**Background**

A small prosthetics maker supplies children and teenagers born without a hand, through limb clinics that fit, adjust and repair its arms. It needs a myoelectric below-elbow arm with a five-finger hand, for the right side. Children stop wearing an arm that they find dull or heavy, and they outgrow it within a few years. About 100 will be made a year. It is a middle-priced product, far below adult multi-grip hands.

**Goals**

- Muscle signals from the limb work a pinch, a fist, a V sign and "horns" (index and little finger out).
- A fist holds 0.4 kg. Each fingertip can press with 5 N, and a grip stays without drawing on the battery.
- A digit closes fully within 3 s.
- The wearer's other hand turns the wrist through at least 150°, and it stays where it is put.
- One charge lasts an 8-hour day at a mean of 1 W.
- The child changes the decorative covers without tools.
- The hand comes off with one screwdriver, so that a toy attachment can take its place.

**Constraints**

- Reference limb: an oval of 47 x 57 mm at the muscles, narrowing to 39 x 49 mm at its end, with about 68 mm inside the arm. The fit must follow each child.
- The hand matches the sound one: 170 mm, within 10 mm, from wrist to middle fingertip. The whole arm is at most 420 mm long.
- Mass at most 800 g.
- The palm takes 150 N, as in a push-up or a fall, at any wrist angle. The wrist takes a 4 N m twist at the end of its travel.
- Charging is from a 12 V adapter to IEC 60601-1, and nothing may move meanwhile.
- No small part that is dangerous if swallowed may be within a child's reach.
- Dry everyday use; swimming is excluded.

The designer's answer:

**What the gestures and the fall ask for**

The V sign parts index and middle finger from ring and little finger. The horns part index and little finger from the other two. No two fingers can therefore share a drive, and with the thumb I need five.

For 5 N at the tip of the longest finger, 83.5 mm from its knuckle, the knuckle needs 5 x 0.0835 = 0.42 N m. The payload is gentler: 0.4 kg weighs 4 N, shared by four fingers and the palm.

The fall sets the structure. I take the 150 N at the middle of the palm, 62 mm in front of the wrist. The limb ends 132 mm behind the wrist and leaves the socket at 200 mm, so at best it bears over 68 mm. The brim then presses on it with 150 x 194 / 68 = 430 N. The socket has to stay a stiff tube in every direction, because the wrist may be turned when the child falls.

**Where the motors go**

Motors in the forearm would keep weight near the elbow. But five lines would then cross a wrist that turns half round, and taking the hand off would mean undoing all of them. I put the motors in the palm and send only power and signal through the wrist.

Five N20 gear motors on edge, at 11 mm pitch, take up 54 mm of width. Each gives 18 N mm steadily and 44 N mm at the driver's 0.95 A limit. A drum of 3 mm radius straight on the shaft would pull only 18 / 3 = 6 N, and holding a grip would take current. So each motor turns a one-start worm, which drives a 24-tooth wheel with the drum on it. I reckon with an efficiency of 0.35:

- steady pull: 18 x 24 x 0.35 / 3 = 50 N
- pull at the limit: 44 x 24 x 0.35 / 3 = 123 N

The worm's lead angle is 4.4°. With grease at a friction of about 0.1 the friction angle is near 6°, so the grip stays when the motor stops. The worm is hardened stainless steel and the wheel phosphor bronze. The worm's tip runs against a spring-steel strip, which keeps the thrust off the small gearbox.

**One line for three joints**

A braided line closes each finger, and a torsion spring at each of the 14 joints opens it. Bar linkages would fix the joints' shares; a line lets a finger close round what it meets.

At the knuckle the line takes up 10.8 mm over 90°, a mean arm of 6.8 mm. That gives 0.35 N m steadily and 0.84 N m at the limit, against the 0.42 N m needed. Tip force thus comes from a short push at the limit, which the worm then keeps. The knuckle spring takes at most 12 N mm of it.

A whole finger needs 19.5 mm of line, just over one turn of the drum. The thumb's root has 0.83 N m at the limit over a shorter 61 mm, so the fingers govern.

Segments, chassis and palm lid are PA12 printed in powder. At this volume no mould pays, and a printed segment can have its fork, spring cradle and line channel in one piece. The running bores are reamed, and the line bends over steel pins, not over nylon. One 4 mm stainless pin carries all four knuckles. Bending under one finger's 123 N is about 41 MPa.

**Through the wrist to the limb**

The wrist is a hollow aluminium spindle in a lined bush. A nut squeezes two rubber washers, set for about 0.4 N m of friction. A load of 4 N held 35 mm off the axis asks for 0.14 N m, so the wrist stays put. A tabbed steel washer stops it at 90° either way. The 4 N m twist puts about 315 N on the tab, or 24 MPa on the nylon stop.

Under 150 N on the palm the spindle bends with 9.2 N m. Its journal, 12 mm outside and 8 mm inside, sees 68 MPa, a quarter of what 6061-T6 yields at.

I divide the forearm into a battery core, the same for everyone, and a cuff printed for each child. A forearm in one piece would have to be replaced whole as the child grows. The core is ABS, filament-printed on its floor so that the layers run from cuff to wrist and the bending doesn't peel them apart. Four M4 screws join the two. With the palm pushed up, each lower one takes about 150 x 183 / 26 / 2 = 530 N.

The arm mustn't break under a falling child, so I reckon the walls of core and cuff for twice the 150 N. Plain walls of 2.2 mm would then see an estimated 60 MPa at the core's open rim, where printed ABS takes about 35. A rail outside each wall, 5 mm wide, raises the section modulus from 1070 to 2220 mm³, which leaves 60 x 1070 / 2220 = 29 MPa. The rails' undersides slope at 45°, so they print without support.

The cuff could be a slit collar closed by its strap, which is easy to put on. But a slit opens when the load comes from the side, and the strap would then carry the arm. I keep the collar a closed ring, 4.4 mm thick, and cut a window in its top. Two flaps hang there on thin leaves, and the strap presses them on the limb. Foam pads at the brim hold the cuff behind the belly of the muscles.

Between the window and the brim a strip 15 mm wide is left, and it bends when the limb presses on it. At 4.4 mm its margin would be thin under 150 N already. A hoop makes it 7.4 mm thick and raises its section modulus from 48 to 123 mm³. Twice the load then bends it with 2 x 48 / 123 = 0.78 of the stress that the plain strip would see at 150 N.

Adhesive electrodes would have to be placed afresh at each wearing. Three dry steel domes stay in the cuff instead, with the foam liner as their spring.

**Covers that a child can pull off**

The two forearm sleeves are 1.5 mm ABS, vacuum-formed and painted. They carry no load from the hand. Screws would need a tool and clips would wear, so pairs of magnets draw thin steel plates. All twelve magnets are shut in behind plastic, and pegs and nests take the sideways knocks. Swallowed magnets can pierce the gut, so I don't leave the sleeves' eight to glue alone. Four countersunk M2 screws go through the upper sleeve's strip into the raised blocks, and two through the lower sleeve into its strip. Their heads lie flush, so they need no room of their own. The plate on the back of the hand comes off the same way.

**Wires, assembly and repair**

The electrode leads run along the cuff, under the core's lid and into a power board. From there two supply wires and one screened cable pass through the spindle's 8 mm bore, with a slack bow behind it for the half turn. A six-way connector in the spindle's nose parts them when one M3 screw is undone and the hand is drawn off. The motor leads never leave the hand.

The battery is a bought 7.4 V, 1.2 Ah pack, which holds 8.9 Wh. A transistor cuts the hand off while the adapter is plugged in.

Motors, worms and wheels are built into a sled on the bench, and the sled drops into the chassis from the back. The fingers are threaded on the knuckle pin one at a time. Each line ends in an eye round a small brass thimble, screwed into the fingertip, where a clinic can reach it. A new line does mean lifting the sled out, because its knot sits in the wheel.

**Check against the brief**

- **Gestures:** met in the mechanism, with one motor to a digit, except that the V sign's two fingers stand parallel. Spreading them would take more than one knuckle pin, so I ask the buyer whether that passes for a V. Reading the muscle reliably is to be tested. The three domes give only one signal, and the program that must choose between four grips by it isn't in the model yet; it has to be written before release.
- **Payload 0.4 kg:** four fingers at 50 x 6.8 / 83.5 = 4 N each press with 16 N. With rubber on both sides at a friction of 0.5, that holds 16 N against 4 N. To be tested.
- **Fingertip 5 N:** 10 N at the limit with the mean arm. With the finger straight the arm is only 4 mm, which leaves 123 x 4 / 83.5 = 5.9 N, before friction at the guides. To be tested.
- **Grip without current:** holds on paper at the greased friction of 0.1. If it falls to 0.06, the worm alone no longer locks, and drag in the gearbox has to help. To be tested.
- **Closing within 3 s:** 2.3 s unloaded; to be tested under load.
- **Wrist:** travel met, 180°. Whether the rubber keeps its 0.4 N m is to be tested.
- **8 hours:** 8.9 Wh at 1 W gives 8.9 h on paper. The 1 W is an estimate, so to be tested. Once age has taken more than a tenth of the pack's charge, it falls short of the day, so a larger pack or a date for its replacement has to be settled.
- **Hand off with one screwdriver:** met.
- **Small parts:** the magnets are shut in behind plastic. Screws as well as glue hold the strips and blocks that shut in the sleeves' magnets. The steel plates under the covers and the rubber pads are only glued. The brim's foam pads sit on peelable tape within a child's reach, and need a firmer hold. How well all of these hold is to be tested.
- **Covers:** no tool is needed; the pull that they ask of a child is to be tested.
- **Charging from 12 V, with nothing moving:** provided for in the circuit; to be tested. The adapter itself, a medical one certified to IEC 60601-1, is still to be chosen.
- **Limb:** met for the reference limb: the lined cuff leaves 47 x 57 mm at the muscles and 39 x 49 mm at the limb's end, over 68 mm. Each cuff is printed to its child.
- **Length:** met. The hand is 172 mm and the arm about 378 mm.
- **Mass:** I estimate 700 g. That is under 800 g, but without the catch that I ask for; to be weighed with it.
- **150 N on the palm:** to be tested. At twice the load I estimate 29 MPa at the core's rim, where printed ABS takes about 35. The edge of the cuff's window, under its hoop, then sees less than a plain ring would at 150 N.
- **4 N m at the wrist stop:** 24 MPa is about half of what the nylon stop takes. The washer's grip on the spindle's flats, and how the limb bears the twist, are to be tested.
- **Cost:** not costed; what an arm costs at 100 a year has to be worked out and put to the buyer.

One weakness I accept: nothing is sealed, so a swim means a repair.

Another I don't. A hand that dies while closed stays closed until someone unscrews the thimbles, and it may be holding a swing or a bicycle. It needs a catch that the other hand can open without tool or power, to slacken all five lines; its place and mass have to be worked out. Until then the hand misses this need. The catch isn't in the model that follows yet, and it holds up the release.

design.py (build123d, millimetres) builds the pieces and their assembly, and ends with product, the parts list, where each made piece names the folder of its shop programs. Its other words: bodies: what moves as one, the first standing still; joins: how the copies of a body hold; joints: a tree, each at 0 in the pose drawn; holds_by: the pair that keeps a setting, or hand, or load; stops: copies that meet at the end of a range; couples: gears, screws, belts and cables; springs: their two ends; cables: drawn only; order: each copy with the way it comes from, and how far; show: about six seconds of the product at work; stands: false if it is held, hung or bolted down; mounted: what a wall, door or bench holds; in_place: wound, tied or threaded where it sits; yearly: how many are made in a year; spec: the ratings, loads, sizes and flows of such a product; drives: what moves each axis; tools: tool points with their payload. Part 1 of 4:

FILE: design.py
"""Myoelectric right arm for a child: hand, battery core and cuff under magnetic armour covers.

Arm frame: the origin is the wrist neck, x runs to the fingertips, y to the thumb, z out of the back of the hand.
"""

import math
from collections import namedtuple
from functools import cache

from build123d import *


ROLL, PITCH, LIFT = 45, 2.2, 40
POSE = Pos(0, 0, LIFT) * Rot(0, PITCH, 0) * Rot(ROLL, 0, 0)

# Fits
SEAM = 0.3  # between covers
PLAY = 0.25  # beside printed faces that move or slip in
BOND = 0.1  # glue line
STEPS = 0.04  # by which the layers stand proud of a slanted printed face
LEAD_IN = 0.3  # at the mouths of bores and pockets
RIM_LAND = 0.8  # in place of a feather edge, where a seam cuts the skin at a slant
MAGNET_D, MAGNET_H, THIN_MAGNET_H, MAGNET_SKIN = 8, 3, 2, 0.6  # each is shut in behind a skin, out of a child's reach
STRIKE, STRIKE_T = (20, 8), 1  # the steel plate that two magnets draw
DOWEL_D, DOWEL_L, PEG_L, PEG_PLAY = 2, 8, 3, 0.45  # dowels and pegs place the lids and covers
M2, M25, M3, M4 = 2, 2.5, 3, 4
INSERT_L = {M2: 3, M25: 4, M4: 8}  # brass heat-set inserts, in holes of thread + 1
CLEAR, COARSE = {M2: 2.4, M25: 2.9, M3: 3.4, M4: 4.5}, {M2: 2.6}  # ISO 273
HEAD = {M2: (4, 1.6), M25: (5, 2.1), M3: (5.6, 2.4), M4: (8, 3.1)}  # ISO 7045 pan heads

# Sleeves, in their own frame: z = 0 is the seam between them, x = 0 meets the wrist band
SLEEVE = Pos(-34, 0, 14.5) * Rot(0, -6, 0)
SLEEVE_L, SLEEVE_WALL, LOWER_DEPTH = 167, 1.5, 38
SLEEVE_ROWS = [  # x, crown, top crease y z, shoulder crease y z and its ease, flank y z, seam y, bilge y z and its ease, keel y
    (-175, 48, 11, 47.5, 33, 38, 3, 45, 19, 46.5, 44, -22, 13, 19),
    (-167, 47.5, 13, 47, 35, 35.5, 3, 46, 17.5, 47.5, 45, -22, 13, 20),
    (-150, 46, 17, 44.5, 39, 30.5, 3, 46.5, 14, 48, 45.5, -22, 13, 20),
    (-134, 43.5, 21, 41.5, 41, 26.5, 3, 45, 12, 46, 42, -22, 13, 19),
    (-118, 40.5, 22, 38, 39.5, 25, 2.5, 41, 12, 41.7, 34.5, -22, 12, 17),
    (-104, 37.5, 22, 35.5, 37, 23.5, 2, 37.7, 11, 38.3, 30.5, -22, 11, 16),
    (-76, 32, 21.5, 30, 34, 19.5, 1.5, 34.6, 9, 35.1, 27.5, -23, 10, 15),
    (-41, 25, 20.5, 23, 32.4, 13.5, 1.2, 32.8, 6.5, 33.2, 27, -25, 9, 15),
    (0, 16.5, 19.5, 15, 31, 7.5, 1, 31.3, 3.5, 31.5, 28, -27, 9, 17),
    (34, 9.5, 18.5, 8, 29.5, 3.5, 1, 29.7, 1.5, 29.8, 27, -27, 9, 17),
]
NOSE, TRIM_R = [(0, 30), (6, 19.8), (26, 6.3)], 3.5  # the upper sleeve's front edge in plan
WINDOW_X, WINDOW_W, WINDOW_R, WINDOW_RIM = (-137, 11), 21, 2.5, 1.2  # the recess, and its dark rim
PORT_L, PORT_W, PORT_R = 28, 30, 5  # opening for switch and charge socket

# Recess and raised blocks: z = 0 is the recess floor
RECESS = Pos(-100, 0, 33.5) * Rot(0, 5, 0)
STRIP_X, STRIP_W, STRIP_T, FLOOR_BLEND = (-79, 81), 30, 2, 0.8
BLOCK_X, BLOCK_BASE, BLOCK_TOP, BLOCK_H = (-46, 25), (36, 19), (28, 13.5), 7.5
BLOCK_PEG_D, BLOCK_PEGS = 3.5, [Pos(0, -6.8), Pos(0, 6.8)]  # through the strip into cuff and core
BLOCK_PEG_TAPER = 0.5  # lets the sleeve lift along the wrist band's face

# Wrist band
BAND_FACE, BAND_WALL, BAND_END = -0.5, 2.4, 10.5
BAND_ROWS = [  # x, top y z, shoulder y z, widest y z, bilge y z, keel y z, ease below
    (-36, 12, 31, 31.3, 22, 31.6, 12, 28, -12.5, 17, -23.5, 9),
    (-7, 10, 21.5, 26.7, 13, 29.5, 3, 29.5, -13, 17, -24, 9),
    (-3, 9.7, 20, 25.8, 12, 27.5, 2, 26.5, -12.5, 16, -23, 8),
    (BAND_FACE, 9, 18.5, 20, 11.5, 21.5, 2, 20, -11, 12, -19.5, 6),
]
BAND_BEVEL = [(-9, 6.6, 27.6), (-29, 20, 29), (-34.5, 31, 21.7), (-3, 9.7, 20), (-34.5, 20, 29), (-34.5, 20, 12)]

# Hand
HAND_WALL, NECK_X = 2, 0.9
HAND_ROWS = [  # x, little-finger side, thumb side, palm, back, corner cut and ease at the palm, the same at the back
    (NECK_X, -16.8, 16.8, -16.8, 16.8, 9.8, 7, 9.8, 7),
    (3, -20.3, 19.5, -17.6, 19, 11, 8, 11.5, 8),
    (6, -24, 22.7, -18, 21.8, 12, 8, 13.5, 9),
    (11, -28, 27, -18, 25.5, 11.5, 8, 15, 10),
    (16.5, -30.5, 31, -17.8, 28.5, 10, 7, 14, 9),
    (23, -32, 34.5, -17.8, 37, 8, 5, 11, 6),
    (32, -33, 37, -17.8, 40, 6, 4, 6, 4),
    (45, -33.3, 37.3, -17.8, 40, 5, 3.5, 6, 4),
    (60, -34, 36.5, -17.8, 40, 5.5, 3.5, 6, 4),
    (77, -35, 35.3, -17.8, 40, 6, 4, 6, 4),
    (88, -35, 35, -17.8, 40, 7, 4, 6, 4),
    (97, -33.8, 33.8, -17.8, 40, 8, 4, 6, 4),
]
DECK, SOLE = 5, -13.5  # the chassis lies between these heights
LOBE_AT, LOBE_R, LOBE_HIGH, LOBE_LAND = (85.5, -32.6, -7.5), 9.5, 7, 0.5  # the smooth dome beside the little finger's root: its foot's middle and radius, and its height

# Hand plate: a side profile that drops away over both wings
ROOF = Pos(23, 0, 35) * Rot(0, 12, 0)  # where the plate lies on the back lid
ROOF_L = 37.5
PLATE_HALF, WING_SLOPE, WING_Y = 26, 40, 41.5
PLATE_REAR, PLATE_CROWN = (17.5, 32.5), [(23, 38), (42, 35.5), (60.5, 29.5)]
WING_TIP, WING_T = (72.5, 20.5), 3
WING_X, WING_TIP_Y = (26, 57), (24.5, 29)
NOTCH_X, NOTCH_HALF, LIP_Z = 61.5, 22.5, 24

# Knuckle guard: outlines (x, y, ease) of its blocks at the foot and on top, and the top's height behind and in front
GUARD_X, GUARD_HALF, GUARD_FLOOR = 63, 20.5, (13.5, 11)
INNER_BLOCK = [(73, 0.2, 2), (98, 0.2, 5), (98, 16.2, 5), (73, 16.2, 2)], [(76.5, 2.5, 1.2), (90.5, 5.3, 1.2), (90.5, 11, 1.2), (76.5, 13.6, 1.2)], (15.7, 15)
OUTER_BLOCK = [(72, 16.4, 2), (98, 16.4, 5), (97, 35, 5), (71.5, 35.2, 3)], [(75, 19.8, 1.5), (90, 23, 1.5), (90, 32, 1.5), (74, 33, 2.5)], (14.5, 14)
SKIRT_Z, RIB_Y, RIB_R, RIB_Z = 7.5, 8, 3.3, (13, 11)
GUARD_SEAM, GUARD_SEAM_W = [(73.9, 10), (76.5, 16.2)], 0.6  # parts the ribbed floor from the inner blocks

# Digits: x runs along a segment from its pivot, z is its back
FINGER_W, FINGER_H, THUMB_W, THUMB_H = 12.4, 12.8, 14, 14.6
KNUCKLE_X, KNUCKLE_Z, KNUCKLE_SIDE, FINGER_PITCH = 90, -2, 35, 16.4
LONG_L, MEDIUM_L, SHORT_L, MIDDLE_L, TIP_L = 38, 33, 27.5, 23.5, 22
THUMB_L, THUMB_TIP_L = 34, 27
FINGERS = {  # place across the hand in pitches, first segment, droop when straight
    "index": (1.5, MEDIUM_L, 7),
    "middle": (0.5, LONG_L, 9),
    "ring": (-0.5, MEDIUM_L, 4),
    "little": (-1.5, SHORT_L, 0),
}
THUMB = Pos(38, 23, -29) * Rot(0, 0, -8) * Rot(12, 0, 0) * Rot(0, 65, 0) * Rot(180, 0, 0)  # straight, its pad facing the index finger's
CURL = 6  # every joint at rest
BASE_RANGE, MIDDLE_RANGE, END_RANGE, THUMB_RANGE = 90, 90, 70, 70
# A segment is a barrel. Rows: x from a pivot, shares of the full width and height
ROOT_ROWS = [(-4.5, 0.86, 0.92), (6, 0.88, 0.92), (11, 0.97, 0.98)]  # a first segment comes out from under its knuckle block
SHOULDER_ROWS = [(-4.5, 0.78, 0.82), (0, 0.85, 0.88), (4, 0.96, 0.97)]  # the others swell right after their joint
WAIST_ROWS = [(-6, 0.965, 0.97), (0, 0.855, 0.87), (4.5, 0.75, 0.8)]  # each narrows into its fork
TIP_ROWS = [(0.35, 0.98, -0.1), (0.52, 0.92, 0), (0.68, 0.79, 0.3), (0.82, 0.61, 0.6), (0.92, 0.42, 0.9), (0.98, 0.22, 1), (1, 0.08, 1)]  # share of length, fullness, rise

# Finger joints: a fork, two lugs, a torsion spring between the lugs, and a steel pin that guides the tendon
PIN_D, PIN_L, PIN_EDGE, KNURL_L = 3, 10.5, 0.3, 1.4  # at the end joints the tendon runs round the pin
KNUCKLE_PIN_D, KNUCKLE_PIN_L, KNUCKLE_KNURL_L, KNUCKLE_UNDER, KNUCKLE_NOSE = 4, 68, 3.5, 0.1, (1, 0.5)  # the nose's length and taper
FAR_BORE, FAR_BORE_END = 4.1, -33.8  # the two far cheeks stay as printed, and the bore ends blind behind the lobe
PULL_THREAD_L, PULL_DRILL = 4, (1.6, 5.5)  # an M2 screw draws the knuckle pin out by its head, as with a DIN 7979 dowel
THUMB_PIN_L, THUMB_KNURL_L, THUMB_NOSE = 18, 2.8, (0.5, 0.25)
PRESS, ROOM, SPARE_BEND = 0.04, 0.3, 3  # cheeks under their pin; round a lug; degrees from a joint's range to its stop
LUG_BORES = {PIN_D: 3.15, KNUCKLE_PIN_D: 4.02}  # stock reamers, 1/8 inch under size and 4 over
GUIDE_D, GUIDE_L, GUIDE_PLAY, CHIN_R, CHIN_HALF = 2, 6, 0.02, 2.3, 5  # the guide pin, and the chin round it
GUIDE_HALF, GUIDE_BEYOND = 3.5, 0.2  # the pin lies within this of the middle, or within the lugs; its hole goes so much further
TENDON_D, CHANNEL_D = 0.6, 2
Spring = namedtuple("Spring", "wire r turns pitch leg preload")
RETURN_SPRING = Spring(0.4, 2.4, 6, 0.44, 7, 65)  # 2.7 N mm a radian; 450 MPa when straight and 1150 in the fist, 0.53 of the wire's strength
KNUCKLE_SPRING = Spring(0.5, 3, 8, 0.56, 9, 90)  # 3.9 N mm a radian; 1040 MPa in the fist; it holds a whole digit straight
# In a pinch the tendon's arm falls from joint to joint as the load's does, 7.9 : 4.3 : 1.8, so that the finger doesn't curl up
# gap for the spring and lane for the tendon, in y; the guide pin's x and z; sag: how far the tendon's channel lies below the straight tendon
Joint = namedtuple("Joint", "bend pin lug_r lug_half stop gap lane guide sag spring")
KNUCKLE = Joint(BASE_RANGE, KNUCKLE_PIN_D, 4.5, 5.7, 7.5, (-2.85, 2.85), (0, 1.6), (7.5, -5.3), 0, KNUCKLE_SPRING)
MIDDLE = Joint(MIDDLE_RANGE, PIN_D, 3.7, 3.2, 5.3, (-1.65, 1.65), KNUCKLE.lane, (4.3, -4.25), 0.85, RETURN_SPRING)
END = MIDDLE._replace(bend=END_RANGE, lug_half=3.5, gap=(-2.3, 1), lane=(1.8, 2.7), guide=(4.3, 0.8), sag=0.3)
THUMB_ROOT = KNUCKLE._replace(bend=THUMB_RANGE, guide=(7, -5.5))
JOINTS = {name: (KNUCKLE, MIDDLE, END) for name in FINGERS} | {"thumb": (THUMB_ROOT, END)}
STOP_PROFILE = [(0, 0), (6, 0), (6, 4), (3, 6.75), (0, 6.75)]  # a first segment's square shoulder
# Each tendon ends in a spliced eye, which lies round a thimble that is screwed into the tip's flank
ANCHOR, ANCHOR_POCKET_D = Pos(11, END.lane[0], 0.3) * Rot(-90, 0, 0), 5.9
THIMBLE_D, THIMBLE_L, THIMBLE_BORE, THIMBLE_FLANGE = 3.8, 0.8, 2.2, (5.6, 0.8)  # its flange shuts the eye in, and bears on the pocket's wall
THENAR = [(-24, 13, 12, 22), (-13, 11, 10, 13), (-6.5, 9.6, 8, 9.6), (0, 9.2, 7, 7), (4.5, 9.2, 7, 7)]  # along the thumb: half width, back, palm side
DEFLECTOR = (-11.5, -7.3)  # a guide pin in the palm lid, behind the thumb's pivot, turns the tendon toward its winch
THUMB_WAY = [(-3, -4.6), (-22, -4.6), (-22, -18), (-9, -18), (-11.5, -7.8), (-3, -7.8)]  # all that the thumb's tendon sweeps there

# Rubber pads on the palm side
GRIP_T, GRIP_SEAT, FINGER_PAD = 1.5, 0.6, (9, 6)
BASE_PAD_X, MIDDLE_PAD_X, THUMB_PAD_X = 1.7, 0.7, (-3, 6.5)  # from a segment's middle
TIP_PAD_BACK, TIP_PAD_R, TIP_PAD_ANGLE, TIP_PAD_END = 11.5, 10, 58, 4.5  # it starts so far behind the tip, curves up, and narrows to its end
PALM_PAD, PALM_SEAT = (22, 34), Pos(54, -10, -17.4) * Rot(180, 0, 0)

# Gear motors: N20 size with encoder, on edge, shafts toward the fingers; z = 0 is the gearbox's face
MOTOR_HIGH, MOTOR_WIDE, MOTOR_GEARS, MOTOR_CAN, MOTOR_BACK, ENCODER_Z = 12, 10, 9, 15, 32, -26.5
SHAFT_D, SHAFT_FLAT, SHAFT_L, MOTOR_BOSS, MOTOR_APART = 3, 2.5, 10, (4, 0.8), 9
MOTOR_STEADY, MOTOR_LIMIT, MOTOR_AMPS, MOTOR_RPM = 18, 44, 0.95, 650  # N mm, steady and at the driver's limit; that limit; unloaded speed
MOTOR_X, MOTOR_Y, MOTOR_Z, MOTOR_PITCH = 51, 2, 0.75, 11
LANES = {name: MOTOR_Y + k * MOTOR_PITCH for name, k in (("index", 2), ("middle", 0), ("ring", -1), ("little", -2), ("thumb", 1))}
MOTORS = {name: Pos(MOTOR_X, y, MOTOR_Z) * Rot(0, 90, 0) for name, y in LANES.items()}

# Winches: a one-start worm on each motor turns a wheel with a drum. Its lead angle of 4.4 degrees locks, so a grip holds with the motor off
# Teeth, wheel bores and the worms' noses and tips get a synthetic PTFE grease (NLGI 2, safe on nylon) as the sled is built; drums and tendons stay dry
MODULE, TEETH, WORM_D, PRESSURE_ANGLE, BACKLASH = 0.5, 24, 6.5, 20, 0.05
WORM_LEAD, LEAD_ANGLE = math.pi * MODULE, math.degrees(math.atan(MODULE / WORM_D))
WORM_R, WHEEL_R = [(d / 2 - 1.25 * MODULE, d / 2 + MODULE) for d in (WORM_D, MODULE * TEETH)]  # root and tip
WORM_HUB, WORM_THREAD, WORM_TIP, MESH_Z = (1.2, 4.4), (6.4, 12.6), 16.1, 9.3  # along the motor's shaft
WORM_BORE, WORM_DRILL, DRILL_POINT = (3.02, 10.4), (2.8, 10.9), 118  # diameter, and where it ends
WORM_RELIEF_D, WORM_TIP_D, WORM_TIP_L, SET_SCREW_L = 5.1, 1, 0.5, 3  # the tip bears on the thrust strip, and spares the gearbox
AXLE_D, AXLE_UNDER, AXLE_KNURL_L, AXLE_NOSE = 3, 0.06, 2.5, (1.5, 0.4)  # the worms' noses run with the same play
AXLE = Pos(MOTOR_X + MESH_Z, MOTOR_Y, MOTOR_Z - (WORM_D + MODULE * TEETH) / 2)
FACE_W, DRUM_R, DRUM_W, FLANGE_R, FLANGE_T = 3.5, 3, 3.2, 4.25, 0.8  # the drum's radius is to the middle of the tendon
DRUM_SIDES = {name: -1 if name == "little" else 1 for name in LANES}  # of its wheel, in y
KNOT_R, KNOT_HOLE_D, KNOT_D, KNOT_DEEP, DEAD_TURN = 3.3, 1, 2.2, 2.4, 270  # the knot is sunk in the wheel's web, so many degrees before the open digit's tendon leaves
WINCH_YIELD = 0.35  # the greased worm's 0.42 at a friction of 0.1, less axle and tip: 50 N of tendon steady, 123 N at the limit

# Motor sled
SLED_X, SLED_Z, SLED_TOP = (38, 65.3, 69.5), -7.75, 4.5  # its back, its hangers' faces that bear on the chassis, and its nose
SLED_HALF, HANGER_HALF, NOSE_HALF, SLED_NOSE_Z = 32.6, 30.5, 25, -3.75
HANGER = [(MOTOR_X + 0.3, SLED_Z), (53, SLED_Z), (57, -12), (64, -12), (SLED_X[1], -10.7), (SLED_X[1], SLED_TOP), (MOTOR_X + 0.3, SLED_TOP)]
MOTOR_PLAY, TROUGH_R, POST_X = 0.1, 4.3, 45
THRUST_X, THRUST_SIZE, THRUST_T = MOTOR_X + WORM_TIP, (4, 49.6), 1
COVER_X, COVER_RIB, APRON = (39.5, MOTOR_X + 0.3), (2.4, 5.5), (9, 1.2)  # the apron keeps the leads off the worms

# Inside the hand; a fastening's frame lies on its insert's face, z toward the screw's head
DOWN = Rot(180, 0, 0)
ROOM_X, DOME_X = (13.4, SLED_X[1]), 16.5
TENDON_WAY, TENDON_WAY_W = [(62, -7.2), (88, -11), (88, -4.6), (70, -4.6), (70, -3), (62, -3)], 3  # all that a finger's tendon sweeps
PALM_PROFILE = [(0, -25, 0), (65, -25, 0), (80, -10.5, 2), (92, -9, 4), (96.5, -3, 3), (96.5, 45, 0), (0, 45, 0)]
GRIP, ROOF_T, STANDOFF, SEAM_LAND = 2.5, 1.8, 2.5, 1.2
SLED_SCREWS, COVER_SCREWS = ([Pos(x, MOTOR_Y + side * 30, z) for side in (-1, 1)] for x, z in ((41.3, SLED_Z), (48, MOTOR_Z + MOTOR_HIGH / 2)))
PALM_SCREWS = [Pos(x, y, SOLE) * DOWN for x, y in ((21.5, -20.5), (21.5, 20.5), (68.3, -14.5), (68.3, 18.5), (49, 31.5))]  # the last holds the thumb's root down; a driver passes the bent thumb
BACK_SCREWS = [Pos(29.5, MOTOR_Y + side * 31.3, DECK) for side in (-1, 1)] + [Pos(68.3, side * 31, DECK) for side in (-1, 1)]
GUARD_SCREWS, GUARD_GRIP, GUARD_RECESS = [Pos(75.5, side * 31, DECK) for side in (-1, 1)], 6.6, 10  # their heads show, sunk in the outer blocks' corners
LEDGE_X, LEDGE_Y, LEDGE_Z, THUMB_BLOCK_X, THENAR_END = 26.5, 17, -6.5, (24, 31), 52.5
PALM_DOWELS = [Pos(x, y, SOLE - PEG_L) for x, y in ((27.5, 25), (69.5, -2))]
GUARD_DOWELS = [Pos(77, side * FINGER_PITCH, DECK - DOWEL_L / 2) for side in (-1, 1)]
LID_PEG_D, BACK_PEGS = 2.5, [Pos(5.3, 0) * f for f in BACK_SCREWS[:2]]
PLATE_SEATS = [Pos(23, side * 12) * DOWN for side in (-1, 1)]  # on the roof, z toward the magnets
PLATE_PEG_D, PLATE_PEGS = 5, [Pos(7, 0), Pos(31, 0)]
HEADER_STOP = (1.2, 0.45)  # the shoulder behind the wrist header: thickness and width

# Boards hang under the lids, parts down; x and y as on the board
BOARD_T, BOARD_R = 1.2, 2
CONTROL = ROOF * Pos(18, 0, -ROOF_T - STANDOFF) * DOWN
CONTROL_SIZE, CONTROL_HOLES = (35, 44), [(x, y) for x in (-14.5, 14.5) for y in (-19, 19)]
MOTOR_SOCKETS = {name: (-5.9 + 4.25 * k, 11.5) for k, name in enumerate(sorted(LANES, key=LANES.get))}
SUPPLY_SOCKET, SIGNAL_SOCKET = (-12.75, 12.6), (-12.5, -12.6)  # their rows of pins run along x
CORE_ROOF_T, POWER_STANDOFF = 2, 5
POWER = RECESS * Pos(20, 0, -STRIP_T - CORE_ROOF_T - POWER_STANDOFF) * DOWN
POWER_SIZE, POWER_HOLES = (50, 32), [(x, y) for x in (-22, 22) for y in (-13, 13)]
POWER_SOCKETS = {"wrist": (20.5, 0), "switch": (11.5, 7), "charge": (11.5, -7), "battery": (2, 7), "electrodes": (-20.5, 0)}
PLUGS = {  # pitch, the housing's two sides and its end from the pins, socket height, mated height, bore for a contact
    "JST XH": (2.5, -1.55, 2.6, 1.65, 7.2, 9.8, 1.6),
    "JST PH": (2, -0.9, 2, 1.15, 6.2, 8, 1.3),
    "Molex PicoBlade": (1.25, -1.25, 0.35, 0.7, 3.8, 5.7, 0.7),
}

# Stop switch
STOP_L = 15  # rim length, in front of the panel
STOP_W = 10.5  # rim width
STOP_RIM = 1.5  # rim thickness
STOP_CUT_L = 13.5  # cut-out length
STOP_CUT_W = 8.5  # cut-out width
STOP_PANEL_MIN = 0.8  # thinnest panel
STOP_PANEL_MAX = 2  # thickest panel
STOP_DEPTH = 10.5  # body depth behind the panel's front, without the tabs
STOP_TILT = 11  # tilt of the rocker to either side
STOP_TAB_W = 2.8  # width of the push-on tabs
STOP_TAB_L = 6  # length of the tabs
STOP_TABS = [[0, 0], [5, 0]]  # tabs' places, x and y

# Charge socket
CHARGE_PIN = 1.3  # centre pin
CHARGE_MOUTH = 3.9  # opening for the plug
CHARGE_FLANGE = 10.2  # flange diameter
CHARGE_FLANGE_H = 1.5  # flange height
CHARGE_NECK = 8  # major diameter of the neck's thread
CHARGE_FLATS = 7.3  # across the neck's two flats
CHARGE_LEN = 12  # neck length behind the panel's front
CHARGE_DEEP = 9  # depth that the plug enters
CHARGE_PANEL = 2  # panel thickness as drawn
CHARGE_NUT = 10  # nut, across flats
CHARGE_NUT_H = 2  # nut height
CHARGE_TAGS = [[0, 0], [0, -2.6], [0, 2.6]]  # solder tags, as [x, y]: centre pin, sleeve, switch
CHARGE_TAG = [1.6, 0.3, 5]  # tag: width, thickness, length

# Wrist connector, 2 x 3 ways
PIN_HEADER_P = 2.54  # pitch of the pins and of the rows
PIN_HEADER_N = 3  # pins in a row
PIN_HEADER_ROWS = 2  # rows
PIN_HEADER_L = 7.62  # length of the plastic bar
PIN_HEADER_WIDE = 5.08  # width of the plastic bar
PIN_HEADER_BAR = 2.54  # thickness of the plastic bar along the pins
PIN_HEADER_PIN = 0.64  # side of the square pin
PIN_HEADER_OUT = 6  # length of pin that mates, beyond the bar
PIN_HEADER_TAIL = 3  # pin below the board's top
PIN_HEADER_ANGLE = 0  # 0 straight, 90 angled
PIN_HEADER_BACK = 0  # from the front board row to the bar, when angled
PIN_SOCKET_P = 2.54  # pitch of the contacts and of the rows
PIN_SOCKET_N = 3  # contacts in a row
PIN_SOCKET_ROWS = 2  # rows
PIN_SOCKET_L = 7.62  # length of the strip
PIN_SOCKET_WIDE = 5  # width of the strip
PIN_SOCKET_HIGH = 8.5  # height above the board
PIN_SOCKET_SLOT = 0.9  # side of each square opening
PIN_SOCKET_DEEP = 6.5  # depth that a pin enters
PIN_SOCKET_TAIL = 3  # board pin below the strip
PIN_SOCKET_LEG = 0.6  # width of the board pin

# Wrist, along the spindle: z = 0 is its friction face, and x points to the palm
WASHER_T, WASHER_SQUEEZED, FRICTION_D, WASHER_D = 1.5, 1.35, 17, 20  # rubber of 50 Shore A, set by the nut to 0.4 N m: it slips before the cuff does
SPINDLE = Pos(BAND_FACE + WASHER_SQUEEZED, 0, 0) * Rot(0, 90, 0)
NOSE_D, NOSE_L, NECK_SCREW_Z = 24, 10, 5
PALM_FLAT, SIDE_FLAT = 9, 10  # of the nose: the hand goes on one way only, and turns it by the side flats
JOURNAL_D, BUSH_D, BUSH_SEAT_D, BUSH_L, BORE_D = 12, 14, 13.97, 10, 8
THREAD_PITCH, THREAD_FLAT, RELIEF_D, RELIEF_W, SHANK_L = 1, 5, 10.4, 1.6, 25  # M12 x 1
STACK = BAND_END + 2 * WASHER_SQUEEZED
TAB_T, TAB_W, TAB_R, PILOT_R, NUT_T, NUT_AF = 3, 4, 15, 15.4, 4, 17
WRIST_RANGE = 180
HEADER_SIZE, SOCKET_SIZE = (PIN_HEADER_WIDE, PIN_HEADER_L), (PIN_SOCKET_WIDE, PIN_SOCKET_L)
POCKET_PLAY, DOGBONE_D, DOGBONE_IN = 0.05, 1.6, 0.45  # the socket's pocket has four walls, a floor and small drilled corners
BORE_END, TAIL_SLOT, TAIL_SLOT_R = -1.5, (4.2, 7.2), 1.5  # the harness's bore stops short of it, and the tails pass through a slot
JOURNAL_UNDER, NOSE_EDGE, THREAD_LEAD_IN = 0.04, 0.5, 0.7

# Battery core
CORE_X, CORE_ROOM_X, CORE_LID_X = (-121, BAND_FACE - BAND_END), (-110, -17), -37
CORE_HALF, CORE_Z, CORE_WALL, CORE_FLOOR, CORE_RIM = 20.5, (-18, 19), 2.2, -13, 13.4
CORE_RAIL, CORE_RAIL_END = [(19.5, 2), (25.5, 8), (25.5, 12.4), (19.5, 12.4)], -31  # y z of the rail outside each wall, for twice the palm's load; it passes under the electrode leads
BATTERY, BATTERY_X, PAD_T = (53, 34.5, 13), -82.5, 2
BAY_X, PANEL_T = (-53.5, -34), CHARGE_PANEL
SWITCH = Pos(-44, -7.5, CORE_Z[0]) * DOWN
JACK = Pos(-44, 6, CORE_Z[0]) * DOWN
SWITCH_CUT = (STOP_CUT_L + 0.2, STOP_CUT_W)
CORE_GRIP = 4.2
BAND_SCREWS = [Pos(CORE_X[1], y, z) * Rot(0, 90, 0) for y in (-14.5, 14.5) for z in (-12.3, 12.3)]
LID_SCREWS = [Pos(x, y, CORE_RIM) for x in (-115, -41) for y in (-16.5, 16.5)]
LEAD_NOTCH_X, LEAD_D, LEAD_GRIP = -104, 1.4, 0.2
BRACKET_L, LID_LIP = 7.4, (1.2, 2)  # the lip's thickness and depth

# Cuff: its section is two half rounds with flats between, like the forearm's, so that it can't turn on the limb
CUFF_Z, CUFF_X, CUFF_R, CUFF_FLAT, CUFF_WALL, CUFF_END = 1.5, (-200, -154, CORE_X[0]), (29, 23), 10, 2.4, 8
CUFF_SCREWS = [Pos(CORE_X[0], side * y, z) * Rot(0, -90, 0) for y, z in ((10.5, 8.5), (13, -13)) for side in (-1, 1)]
CUFF_GRIP, CUFF_PILOT_D, CUFF_PILOT_L = 4.7, 12, 2.5
COLLAR_R = 31  # the collar is a closed ring up to the brim, and carries the arm however the wrist is turned
HOOP_X, HOOP_T, HOOP_LOW = (-199, -186), 3, -10  # a hoop thickens the strip between window and brim, and ends at this height above the electrodes
FLAP_WINDOW, FLAP_EASE = (48, 26), 0.8  # round-ended, across the top under the strap; the edges that the strap bends over are rounded
FLAP_ANGLES = (160, 180)  # two flaps, as wide as the strap, lie in it; degrees from the keel
LEAF_W, LEAF_T, LEAF_ROOT, LEAF_WAIST = 8, 1.2, 130, 150  # each hangs on a leaf with a flat back, which is thinnest at its waist; degrees from the keel
LINER_T, LINER_L = 3, 45
SKIN_R = CUFF_R[0] - CUFF_WALL - LINER_T
BRIM_L, BRIM_ANGLES = 12, (62, 152)  # two pads narrow the mouth behind the belly of the muscles, and the arm hangs on them
STRAP_X, STRAP_W, STRAP_T, STRAP_ENDS = -172, 20, 1.5, (145, 150)  # where the sewn end and the free one lie, in degrees from the keel on the thumb's side
BRIDGE_ANGLES, BRIDGE_L, BRIDGE_T, BRIDGE_PLAY = (66, 86), 26, 2.5, 0.3  # the strap turns round two bridges
GUSSET_END = 115  # where the bridges' posts run out, in degrees from the keel
CUFF_TAPER = math.degrees(math.atan2(CUFF_R[0] - CUFF_R[1], CUFF_X[2] - CUFF_X[1]))
CUFF_AXIS = Pos(0, 0, CUFF_Z) * Rot(0, 90, 0)
STRAP = CUFF_AXIS * Pos(0, 0, STRAP_X)
LINER = CUFF_AXIS * Pos(0, 0, CUFF_X[1] - LINER_L)

# Electrodes: dry stainless domes that stay in the cuff. Each stands proud of the liner, whose foam springs it against the skin, and its stud slides in the collar's wall
ELECTRODE_X, ELECTRODE_ANGLE = {1: (-165, -184), -1: (-165,)}, 35  # the pair on the thumb's side, the reference on the other; degrees from the keel
ELECTRODE_D, ELECTRODE_H, ELECTRODE_RIM, STUD_L = 10, 3, 0.8, 12  # paediatric dome with an M3 stud
ELECTRODE_SINK = 0.6  # the inner nut draws the dome so far into the foam
STUD_NUT_AF, STUD_NUT_H, STUD_NUT_Z = 5.5, 2.4, 4.8  # ISO 4032 M3; the inner one slides in a hexagon pocket, whose floor is its stop
TAG_HOLE, TAG_RING, TAG_T, TAG_L, TAG_WIDE, TAG_EYE = 3.2, 5.5, 0.3, 10.5, 3, 1.4  # solder tag M3, locked between the two nuts; its length is from stud to eye
TAG_FORK, TAG_FORK_X = (3, 1.2, 3.6), 6.5  # two lugs on the wall keep its tail from turning with the outer nut
FLANKS = {side: Pos(0, side * CUFF_FLAT / 2, CUFF_Z) * Rot(side * (ELECTRODE_ANGLE - 180), 0, 0) for side in ELECTRODE_X}  # z points out through the wall
ELECTRODES = [FLANKS[side] * Pos(x, 0, SKIN_R + ELECTRODE_SINK) for side, xs in ELECTRODE_X.items() for x in xs]  # on the domes' backs
TAGS = [f * Pos(0, 0, STUD_NUT_Z + STUD_NUT_H) for f in ELECTRODES]
STUD_NUTS = [f * Pos(0, 0, z) for z in (-STUD_NUT_H, TAG_T) for f in TAGS]  # the inner ones, then the outer ones

# Sleeve magnets: frames on the faces where a sleeve meets the arm, z toward the sleeve
KEEL_X, KEEL_W, KEEL_T, NEST = (-130, -31), 16, 3.7, 1.6
MAGNET_PAIR = [Pos(-6, 0, MAGNET_SKIN), Pos(6, 0, MAGNET_SKIN)]
UPPER_SEATS = [RECESS * Pos(x, 0, -STRIP_T) for x in BLOCK_X]
LOWER_SEATS = [SLEEVE * Pos(-111, 0, -LOWER_DEPTH + SLEEVE_WALL + BOND + KEEL_T) * DOWN, Pos(-79, 0, CORE_Z[0] + NEST) * DOWN]
POST, UPPER_POST = (23, 11), (23, 21)

# Countersunk M2 screws hold what shuts in the sleeves' magnets, as well as glue
SUNK_D, SUNK_EDGE, SUNK_L = 3.8, 0.2, 5  # head, its edge, and the length over all
BLOCK_SCREWS = [Pos(x, 0) * DOWN for x in (-13.5, 13.5)]  # on a raised block's foot, beyond its magnets
STRIP_SCREWS = [RECESS * Pos(x, 0, BOND) * f for x in BLOCK_X for f in BLOCK_SCREWS]
KEEL_SCREWS = [SLEEVE * Pos(x, 0, -LOWER_DEPTH + SLEEVE_WALL + BOND) * DOWN for x in (KEEL_X[0] + 3.5, KEEL_X[1] - 3.5)]


# Outlines and lofts

LOW = (Align.CENTER, Align.CENTER, Align.MIN)
HIGH = (Align.CENTER, Align.CENTER, Align.MAX)


def outline(corners, inset=0.0):
    """A face through corners (u, v, ease), counter-clockwise, each eased over that length, drawn in by inset."""
    count = len(corners)
    points, eases = [Vector(u, v) for u, v, _ in corners], [c[2] for c in corners]
    ways = [(points[(k + 1) % count] - points[k]).normalized() for k in range(count)]
    for k in range(count):
        a, b = ways[k - 1], ways[k]
        points[k] += Vector(-a.Y - b.Y, a.X + b.X) * (inset / (1 + a.dot(b)))
        if eases[k]:
            eases[k] = max(eases[k] - inset * a.cross(b).Z / (1 + a.dot(b)), 0.4)
    toward = lambda k, j: points[k] + (points[j] - points[k]).normalized() * min(eases[k], 0.47 * (points[j] - points[k]).length)
    edges = []
    for k in range(count):
        after = (k + 1) % count
        if eases[k]:
            edges.append(Edge.make_bezier(toward(k, k - 1), points[k], toward(k, after)))
        edges.append(Edge.make_line(toward(k, after), toward(after, k)))
    return Face(Wire(edges))


def both_sides(half):
    """The corners of one side, and their mirror image in the first coordinate."""
    return half + [(-u, v, ease) for u, v, ease in reversed(half) if u]


def both_halves(half):
    """The corners of one side, and their mirror image in the second coordinate."""
    return [(u, -v, ease) for u, v, ease in half] + half[::-1]


def even(rows, count):
    """Rows at even steps, on curves that pass through the given ones without overshoot."""
    steps = [math.hypot(b[0] - a[0], b[1] - a[1]) for a, b in zip(rows, rows[1:])]
    rates = [[(v - u) / h for u, v in zip(a, b)] for a, b, h in zip(rows, rows[1:], steps)]
    slopes = [rates[0], *([2 * p * q / (p + q) if p * q > 0 else 0 for p, q in zip(a, b)] for a, b in zip(rates, rates[1:])), rates[-1]]
    out = []
    for i in range(count):
        s, k = i * sum(steps) / (count - 1), 0
        while k < len(steps) - 1 and s > steps[k]:
            s, k = s - steps[k], k + 1
        t, h = s / steps[k], steps[k]
        out.append([(1 + 2 * t) * (1 - t) ** 2 * a + t * (1 - t) ** 2 * h * p + t * t * (3 - 2 * t) * b + t * t * (t - 1) * h * q
                    for a, b, p, q in zip(rows[k], rows[k + 1], slopes[k], slopes[k + 1])])
    return out


def across(x, corners, inset=0.0):
    """A section (y, z, ease) square to x."""
    return Plane.YZ.offset(x) * outline(corners, inset)


def level(z, corners, inset=0.0):
    """A plan outline (x, y, ease) at a height."""
    return Plane.XY.offset(z) * outline(corners, inset)


def prism(profile, y0, y1):
    """A side profile (x, z) or (x, z, ease) drawn out from y0 to y1."""
    with BuildPart() as part:
        extrude(Plane.XZ.offset(-y0) * outline([(*p, 0)[:3] for p in profile]), y1 - y0, dir=(0, 1, 0))
    return part.part


def block(xs, ys, zs):
    """A box between two values on each axis."""
    return Solid.make_box(xs[1] - xs[0], ys[1] - ys[0], zs[1] - zs[0], Plane((xs[0], ys[0], zs[0])))


def polar(r, angle):
    """A point in a sketch."""
    return tuple(Vector(r, 0).rotate(Axis.Z, angle))[:2]


def sector(radii, angles):
    """Part of a ring about the origin."""
    with BuildSketch() as ring:
        with BuildLine():
            arcs = [CenterArc((0, 0), r, angles[0], angles[1] - angles[0]) for r in radii]
            for end in (0, 1):
                Line(arcs[0] @ end, arcs[1] @ end)
        make_face()
    return ring.sketch


ALL = (-250, 250)


# The skin

@cache
def upper_skin(inset=0.0, skirt=6):
    """The upper sleeve's body, with its flanks carried on below the seam."""
    with BuildPart() as skin:
        loft([across(x, both_sides([(y4 + skirt * (y4 - y3) / z3, -skirt, 0), (y3, z3, 12), (y2, z2, ease), (y1, z1, ease), (0, crown, 12)]), inset)
              for x, crown, y1, z1, y2, z2, ease, y3, z3, y4, *_ in even(SLEEVE_ROWS, 15)])
    return skin.part


@cache
def lower_skin(inset=0.0, skirt=6):
    """The lower sleeve's body, with its flanks carried on above the seam."""
    with BuildPart() as skin:
        loft([across(x, both_sides([(keel, -LOWER_DEPTH, 5), (y5, z5, ease), (y4 + skirt * (y5 - y4) / z5, skirt, 0)]), inset)
              for x, *_, y4, y5, z5, ease, keel in even(SLEEVE_ROWS, 15)])
    return skin.part


def nose_line():
    """The upper sleeve's front edge in plan, from one side to the other."""
    half = [(0, 60), *NOSE]
    return [(x, -y) for x, y in half] + half[::-1]


def sleeve_plan(grow=0.0):
    """What the upper sleeve covers, seen from above."""
    with BuildSketch() as plan:
        Polygon((-SLEEVE_L, -60), *nose_line(), (-SLEEVE_L, 60), align=None)
        fillet([v for v in plan.vertices() if abs(v.Y) < 60], TRIM_R)
        if grow:
            offset(amount=grow, kind=Kind.INTERSECTION)
    return plan.sketch


@cache
def band_skin(inset=0.0):
    rows = BAND_ROWS[:2] if inset else BAND_ROWS
    with BuildPart() as skin:
        loft([across(x, both_sides([(y5, z5, 5), (y4, z4, ease), (y3, z3, 5), (y2, z2, 1), (y1, z1, 1)]), inset)
              for x, y1, z1, y2, z2, y3, z3, y4, z4, y5, z5, ease in rows], ruled=True)
    return skin.part


def hand_section(row, inset=0.0):
    x, y0, y1, z0, z1, c, e, d, f = row
    return across(x, [(y1 - c, z0, e), (y1, z0 + c, e), (y1, z1 - d, f), (y1 - d, z1, f), (y0 + d, z1, f), (y0, z1 - d, f), (y0, z0 + c, e), (y0 + c, z0, e)], inset)


@cache
def hand_skin(inset=0.0):
    """The hand from neck to knuckles; the back lid and the knuckle guard take the place of its top."""
    with BuildPart() as skin:
        loft([hand_section(row, inset) for row in even(HAND_ROWS, 22)])
    return skin.part


def on_roof(along, above=0.0):
    p = (ROOF * Pos(along, 0, above)).position
    return p.X, p.Z


def winged(profile, soft=0.0, flat=PLATE_HALF):
    """A side profile swept across the back of the hand and down both wings; soft eases the two creases."""
    slope = math.tan(math.radians(WING_SLOPE))
    half = [(flat - soft, 0)] + [(y, (y - flat) * slope) for y in ([flat + soft] if soft else []) + [WING_Y + 3]]
    with BuildPart() as part:
        loft([Pos(0, y, -drop) * Plane.XZ.location * profile for y, drop in [(-y, drop) for y, drop in reversed(half)] + half], ruled=True)
    return part.part


@cache
def plate_skin():
    (x0, z0), (x1, z1) = PLATE_REAR, WING_TIP
    with BuildSketch() as side:
        with BuildLine():
            ThreePointArc(*PLATE_CROWN)
            Polyline(PLATE_CROWN[-1], (x1, z1), (x1, z1 - WING_T + RIM_LAND), (x1 - 1.3 * RIM_LAND, z1 - WING_T + RIM_LAND), on_roof(ROOF_L), on_roof(0), (x0, z0 - WING_T), (x0, z0), PLATE_CROWN[0])
        make_face()
    with BuildPart() as plate:
        add(winged(side.face(), 0.7))
        plan = [(x0 - 1, PLATE_HALF - 3, 0), (WING_X[0], WING_Y, 2.5), (WING_X[1], WING_Y, 2.5), (x1 - 0.2, WING_TIP_Y[1], 1.5), (x1 - 0.2, WING_TIP_Y[0], 1), (NOTCH_X, NOTCH_HALF, 0.8)]
        extrude(outline(both_halves(plan)), 50, dir=(0, 0, 1), mode=Mode.INTERSECT)
        add(prism([(NOTCH_X - 1.7, LIP_Z), (NOTCH_X - 0.1, LIP_Z), (NOTCH_X - 0.1, LIP_Z + 4), (NOTCH_X - 1.7, LIP_Z + 4)], -NOTCH_HALF, NOTCH_HALF))
    return plate.part


@cache
def guard_skin():
    with BuildPart() as guard:
        for foot, top, (z0, z1) in (INNER_BLOCK, OUTER_BLOCK):
            x0, x1 = top[0][0], top[1][0]
            lean = Pos(x0, 0, z0) * Rot(0, math.degrees(math.atan2(z0 - z1, x1 - x0)), 0) * Pos(-x0, 0, 0)
            loft([level(DECK, foot), level(SKIRT_Z, foot), lean * level(-0.6, top, -0.6), lean * level(0, top, 0.2)], ruled=True)
        add(prism([(GUARD_X + 1, DECK), (KNUCKLE_X + 3, DECK), (KNUCKLE_X + 3, SKIRT_Z - 0.5), (GUARD_X + 1, SKIRT_Z - 0.5)], 0, GUARD_HALF - 2))
        with BuildPart(mode=Mode.PRIVATE) as floor:  # the floor of the plate's notch
            add(prism([(GUARD_X, DECK), (KNUCKLE_X - 12, DECK), (KNUCKLE_X - 12, GUARD_FLOOR[1]), (GUARD_X, GUARD_FLOOR[0], 1.5)], 0, GUARD_HALF))
            extrude(outline(both_halves([(GUARD_X - 1, GUARD_HALF, 5), (KNUCKLE_X, GUARD_HALF, 0)])), 20, dir=(0, 0, 1), mode=Mode.INTERSECT)
        add(floor.part)
        start, end = Vector(GUARD_X + 0.8, RIB_Y, RIB_Z[0]), Vector(KNUCKLE_X - 11, RIB_Y, RIB_Z[1])
        with BuildSketch(Plane(start, z_dir=end - start)):
            Circle(RIB_R)
        extrude(amount=(end - start).length)
        mirror(about=Plane.XZ)
        add(prism(GUARD_SEAM + [(x - GUARD_SEAM_W, z) for x, z in GUARD_SEAM[::-1]], -FINGER_PITCH, FINGER_PITCH), mode=Mode.SUBTRACT)
    return guard.part


def digit_section(x, wide, high, rise=0.0):
    """Round on the back, with a flat pad on the palm side."""
    w, h = wide / 2, high / 2
    return across(x, both_sides([(0.42 * w, rise - h, 0.08 * w), (w, rise - 0.48 * h, 0.42 * w), (w, rise + 0.42 * h, 0.42 * w), (0.42 * w, rise + h, 0.42 * w)]))


@cache
def segment_skin(length, wide, high, at_root):
    start, end = ROOT_ROWS if at_root else SHOULDER_ROWS, [(length + x, *shares) for x, *shares in WAIST_ROWS]
    belly = ((start[-1][0] + end[0][0]) / 2, 1, 1)
    with BuildPart() as skin:
        loft([digit_section(x, wide * full, high * tall) for x, full, tall in even([*start, belly, *end], 13)])
    return skin.part


@cache
def tip_skin(length, wide, high):
    rows = [(*row, 0) for row in SHOULDER_ROWS] + [(share * length, full, full, rise) for share, full, rise in TIP_ROWS]
    with BuildPart() as skin:
        loft([digit_section(x, wide * full, high * tall, rise) for x, full, tall, rise in rows])
    return skin.part


@cache
def block_skin():
    plan = lambda size, ease: both_halves([(-size[0] / 2, size[1] / 2, ease), (size[0] / 2, size[1] / 2, ease)])
    with BuildPart() as skin:
        loft([level(0, plan(BLOCK_BASE, 2)), level(BLOCK_H / 3, plan(BLOCK_BASE, 2), 0.4), level(BLOCK_H - 0.5, plan(BLOCK_TOP, 1.5), -0.3), level(BLOCK_H, plan(BLOCK_TOP, 1.5), 0.5)], ruled=True)
    return skin.part


def window(grow=0.0):
    """The recess in plan."""
    with BuildSketch() as plan:
        with Locations((sum(WINDOW_X) / 2, 0)):
            RectangleRounded(WINDOW_X[1] - WINDOW_X[0] + 2 * grow, WINDOW_W + 2 * grow, WINDOW_R + grow)
    return plan.sketch


def chain(name):
    """The frames of a digit's segments, at rest."""
    bend = Rot(0, CURL, 0)
    if name == "thumb":
        return [THUMB * bend, THUMB * bend * Pos(THUMB_L, 0, 0) * bend]
    first = root(name) * bend
    second = first * Pos(FINGERS[name][1], 0, 0) * bend
    return [first, second, second * Pos(MIDDLE_L, 0, 0) * bend]


def root(name):
    """The frame of a digit's first pivot, with the digit straight."""
    return THUMB if name == "thumb" else Pos(KNUCKLE_X, FINGERS[name][0] * FINGER_PITCH, KNUCKLE_Z) * Rot(0, FINGERS[name][2], 0)


# Features that several pieces share. Each works on the part being built

def lead_ins(frames, d):
    """Chamfers the mouths of bores that open toward the frames' z."""
    with Locations(*[f * Pos(0, 0, -2 * LEAD_IN) for f in frames]):
        Cone(d / 2 - LEAD_IN, d / 2 + 2 * LEAD_IN, 3 * LEAD_IN, align=LOW, mode=Mode.SUBTRACT)


def insert_holes(frames, size, beyond=2.0):
    with Locations(*frames):
        Cylinder((size + 1) / 2, INSERT_L[size] + beyond, align=HIGH, mode=Mode.SUBTRACT)
    lead_ins(frames, size + 1)


def screw_holes(frames, size, grip, reach=40, clear=CLEAR):
    """Clearance holes, counterbored above the grip."""
    with Locations(*frames):
        Cylinder(clear[size] / 2, 2 * grip + 0.2, mode=Mode.SUBTRACT)
        with Locations((0, 0, grip)):
            Cylinder(HEAD[size][0] / 2 + 0.3, reach, align=LOW, mode=Mode.SUBTRACT)


def sunk_holes(frames, grip):
    """Countersunk holes for M2 screws, whose heads lie flush at the grip."""
    r, mouth = CLEAR[M2] / 2, SUNK_D / 2 + SUNK_EDGE + 0.1
    with Locations(*frames):
        Cylinder(r, 2 * grip + 0.2, mode=Mode.SUBTRACT)
        with Locations((0, 0, grip + 0.1)):
            Cone(r, mouth, mouth - r, align=HIGH, mode=Mode.SUBTRACT)


def magnet_pockets(seats, depth):
    """Pockets that open away from the seats, and end a skin short of them."""
    with Locations(*pairs(seats)):
        Cylinder(MAGNET_D / 2 + BOND, depth, align=LOW, mode=Mode.SUBTRACT)


def strike_pockets(seats):
    for seat in seats:
        extrude(seat * pad(STRIKE, BOND), STRIKE_T + STEPS, both=True, mode=Mode.SUBTRACT)


def peg_holes(frames, d, depth, play=PEG_PLAY):
    """Holes below the frames."""
    with Locations(*frames):
        Cylinder((d + play) / 2, 2 * depth, mode=Mode.SUBTRACT)
    lead_ins(frames, d + play)

def pegs(frames, d, length, nose=2 * LEAD_IN, taper=LEAD_IN):
    """Pegs with tapered ends, below the frames."""
    with Locations(*frames):
        Cylinder(d / 2, length - nose, align=HIGH)
        with Locations((0, 0, -length)):
            Cone(d / 2 - taper, d / 2, nose, align=LOW)


def pairs(seats):
    return [seat * place for seat in seats for place in MAGNET_PAIR]


def within(frame, frames):
    """The frames as seen from a piece's own frame."""
    return [frame.inverse() * f for f in frames]


def board_screws(board, holes):
    return [board * Pos(x, y) for x, y in holes]


def pad(size, grow=0.0):
    """A rounded oblong in plan."""
    with BuildSketch() as plan:
        RectangleRounded(size[0] + 2 * grow, size[1] + 2 * grow, 2 + grow)
    return plan.sketch


# Sleeves

@cache
def make_upper_sleeve():
    with BuildPart() as sleeve:
        add(upper_skin())
        extrude(Pos(0, 0, SEAM / 2) * sleeve_plan(), 60, dir=(0, 0, 1), mode=Mode.INTERSECT)
        add(upper_skin(SLEEVE_WALL), mode=Mode.SUBTRACT)
        extrude(window(WINDOW_RIM + BOND), 60, mode=Mode.SUBTRACT)
    return sleeve.part


@cache
def make_lower_sleeve():
    with BuildPart() as sleeve:
        add(lower_skin())
        add(block((-SLEEVE_L, 0), ALL, (-60, -SEAM / 2)), mode=Mode.INTERSECT)
        add(lower_skin(SLEEVE_WALL), mode=Mode.SUBTRACT)
        with BuildSketch():
            RectangleRounded(2 * PORT_L, PORT_W, PORT_R)
        extrude(amount=-60, mode=Mode.SUBTRACT)
        sunk_holes(within(SLEEVE, KEEL_SCREWS), SLEEVE_WALL + BOND)
    return sleeve.part


@cache
def make_recess_strip():
    """Bonded under the upper sleeve, with its rim in the window; its magnets are shut in by the raised blocks."""
    sleeve = RECESS.inverse() * SLEEVE
    with BuildPart() as strip:
        with BuildSketch(Plane.XY.offset(-STRIP_T)):
            with Locations((sum(STRIP_X) / 2, 0)):
                RectangleRounded(STRIP_X[1] - STRIP_X[0], STRIP_W, 4)
        extrude(amount=10)
        with BuildPart(mode=Mode.PRIVATE) as rim:
            extrude(sleeve * window(WINDOW_RIM), 60)
            add(sleeve * upper_skin(), mode=Mode.INTERSECT)
            split(bisect_by=Plane.XY.offset(-STRIP_T))
        add(sleeve * upper_skin(SLEEVE_WALL + BOND), mode=Mode.INTERSECT)
        add(rim.part)
        with BuildPart(mode=Mode.PRIVATE) as recess:
            extrude(sleeve * window(), 60)
            split(bisect_by=Plane.XY)
            fillet(recess.faces().sort_by(Axis.Z)[0].edges(), FLOOR_BLEND)
        add(recess.part, mode=Mode.SUBTRACT)
        magnet_pockets(within(RECESS, UPPER_SEATS), MAGNET_H)
        peg_holes([Pos(x, 0) * f for x in BLOCK_X for f in BLOCK_PEGS], BLOCK_PEG_D, STRIP_T + 0.1)
        sunk_holes(within(RECESS, STRIP_SCREWS), BOND + STRIP_T)
    return strip.part


@cache
def make_raised_block():
    with BuildPart() as cap:
        add(block_skin())
        magnet_pockets([Pos(0, 0, -BOND - STRIP_T)], MAGNET_H + BOND)
        pegs(BLOCK_PEGS, BLOCK_PEG_D, BOND + STRIP_T + PEG_L, PEG_L, BLOCK_PEG_TAPER)
        insert_holes(BLOCK_SCREWS, M2, 0.5)
    return cap.part


@cache
def make_keel_strip():
    """Bonded into the lower sleeve while both sit on the arm; the sleeve shuts its magnets in."""
    floor = -LOWER_DEPTH + SLEEVE_WALL + BOND
    rear, front = within(SLEEVE, LOWER_SEATS)
    with BuildPart() as keel:
        with BuildSketch(Plane.XY.offset(floor)):
            with Locations((sum(KEEL_X) / 2, 0)):
                RectangleRounded(KEEL_X[1] - KEEL_X[0], KEEL_W, 3)
        extrude(amount=KEEL_T + NEST)
        extrude(rear * pad(POST, PLAY), -2 * NEST, mode=Mode.SUBTRACT)
        for body in (cuff_body(-PLAY), cuff_collar(PLAY)):
            add(SLEEVE.inverse() * body, mode=Mode.SUBTRACT)
        extrude(front * pad(POST), 12)
        split(bisect_by=Plane.XY.offset(floor))
        with Locations((sum(KEEL_X) / 2, 0, floor + 1.6)):
            Box(32, KEEL_W - 4, 2 * KEEL_T, align=LOW, mode=Mode.SUBTRACT)
        magnet_pockets([rear, front], 15)
        insert_holes(within(SLEEVE, KEEL_SCREWS), M2, 1)
    return keel.part


@cache
def make_strike_plate():
    with BuildPart() as plate:
        extrude(pad(STRIKE), STRIKE_T)
    return plate.part


# Forearm

@cache
def make_wrist_band():
    """The core's front cap: it carries the wrist bush and the wrist's stop, and takes the upper sleeve's nose."""
    with BuildPart() as band:
        add(band_skin())
        ConvexPolyhedron([(x, side * y, z) for x, y, z in BAND_BEVEL for side in (-1, 1)])
        add(SLEEVE * block((-60, SEAM), ALL, ALL), mode=Mode.SUBTRACT)
        add(band_skin(BAND_WALL) & block((-60, CORE_X[1]), ALL, ALL), mode=Mode.SUBTRACT)
        with BuildPart(mode=Mode.PRIVATE) as notch:
            extrude(sleeve_plan(SEAM), 40, dir=(0, 0, 1))
            add(block((18, 40), ALL, (-1, 8.5)), mode=Mode.SUBTRACT)  # a ledge under the nose
        add(SLEEVE * notch.part, mode=Mode.SUBTRACT)
        with BuildSketch(Plane.YZ.offset(CORE_X[1])):  # half a ring: pilot in the core, and both stops
            Circle(PILOT_R)
            Circle(WASHER_D / 2 + 0.5, mode=Mode.SUBTRACT)
            with Locations((0, -TAB_W / 2)):
                Rectangle(40, 20, align=(Align.CENTER, Align.MIN), mode=Mode.SUBTRACT)
        extrude(amount=-WASHER_SQUEEZED - TAB_T - 0.5)
        with Locations(SPINDLE):
            Cylinder(BUSH_SEAT_D / 2, 40, mode=Mode.SUBTRACT)
        lead_ins([Pos(BAND_FACE, 0, 0) * Rot(0, 90, 0)], BUSH_SEAT_D)
        screw_holes(BAND_SCREWS, M25, CORE_GRIP)
    return band.part


def core_section():
    (low, high), half = CORE_Z, CORE_HALF
    return both_sides([(half - 5.5, low, 0), (half, low + 5.5, 2), (half, CORE_RIM, 0), (12, high, 2)])


@cache
def make_battery_core():
    with BuildPart() as core:
        extrude(across(CORE_X[0], core_section()), CORE_X[1] - CORE_X[0], dir=(1, 0, 0))
        with BuildPart(mode=Mode.PRIVATE) as room:
            extrude(across(CORE_ROOM_X[0], core_section(), CORE_WALL), CORE_ROOM_X[1] - CORE_ROOM_X[0], dir=(1, 0, 0))
            add(block((CORE_ROOM_X[0], CORE_LID_X - 1), (CORE_WALL - CORE_HALF, CORE_HALF - CORE_WALL), (0, 30)))
            add(block((CORE_X[0], BAY_X[0]), ALL, (-30, CORE_FLOOR)), mode=Mode.SUBTRACT)
            add(block((BAY_X[0] - 1.8, BAY_X[0]), ALL, (-30, CORE_FLOOR + 9)), mode=Mode.SUBTRACT)  # rib in front of the battery
            add(block(BAY_X, (-14.3, 14.3), (CORE_Z[0] + PANEL_T, 0)))
            for side in (-1, 1):  # brackets for the lid's front screws
                y = side * (CORE_HALF - CORE_WALL)
                corners = [(y, -1, 0), (y + side, -1, 0), (y + side, 30, 0), (y - side * 5.3, 30, 0), (y - side * 5.3, 5, 0)][::side]
                extrude(across(LID_SCREWS[2].position.X - BRACKET_L / 2, corners), BRACKET_L + 0.3, dir=(1, 0, 0), mode=Mode.SUBTRACT)
        add(room.part, mode=Mode.SUBTRACT)
        add(block((CORE_X[0], CORE_LID_X), ALL, (CORE_RIM, 30)), mode=Mode.SUBTRACT)
        for side in (-1, 1):  # rails along the rim
            extrude(across(CORE_X[0], [(side * y, z, 0) for y, z in CORE_RAIL][::side]), CORE_RAIL_END - CORE_X[0], dir=(1, 0, 0))
        with Locations(Pos(CORE_X[1], 0, 0) * Rot(0, 90, 0)):
            Cylinder(PILOT_R + 0.2, 14, mode=Mode.SUBTRACT)
        with Locations(Pos(CORE_X[0], 0, CUFF_Z) * Rot(0, -90, 0)):
            Cone(CUFF_PILOT_D / 2, CUFF_PILOT_D / 2 - 0.4, CUFF_PILOT_L, align=LOW)
        with Locations(SWITCH):
            Box(*SWITCH_CUT, 6, mode=Mode.SUBTRACT)
        with BuildSketch(Plane(JACK)):
            Circle(CHARGE_NECK / 2 + 0.1)
            Rectangle(2 * CHARGE_NECK, CHARGE_FLATS + 0.2, mode=Mode.INTERSECT)
        extrude(amount=3, both=True, mode=Mode.SUBTRACT)
        extrude(LOWER_SEATS[1] * pad(POST, PLAY), 2 * NEST, mode=Mode.SUBTRACT)
        strike_pockets(LOWER_SEATS[1:])
        insert_holes(BAND_SCREWS + LID_SCREWS, M25, 1)
        insert_holes(CUFF_SCREWS, M4, 1)
    return core.part
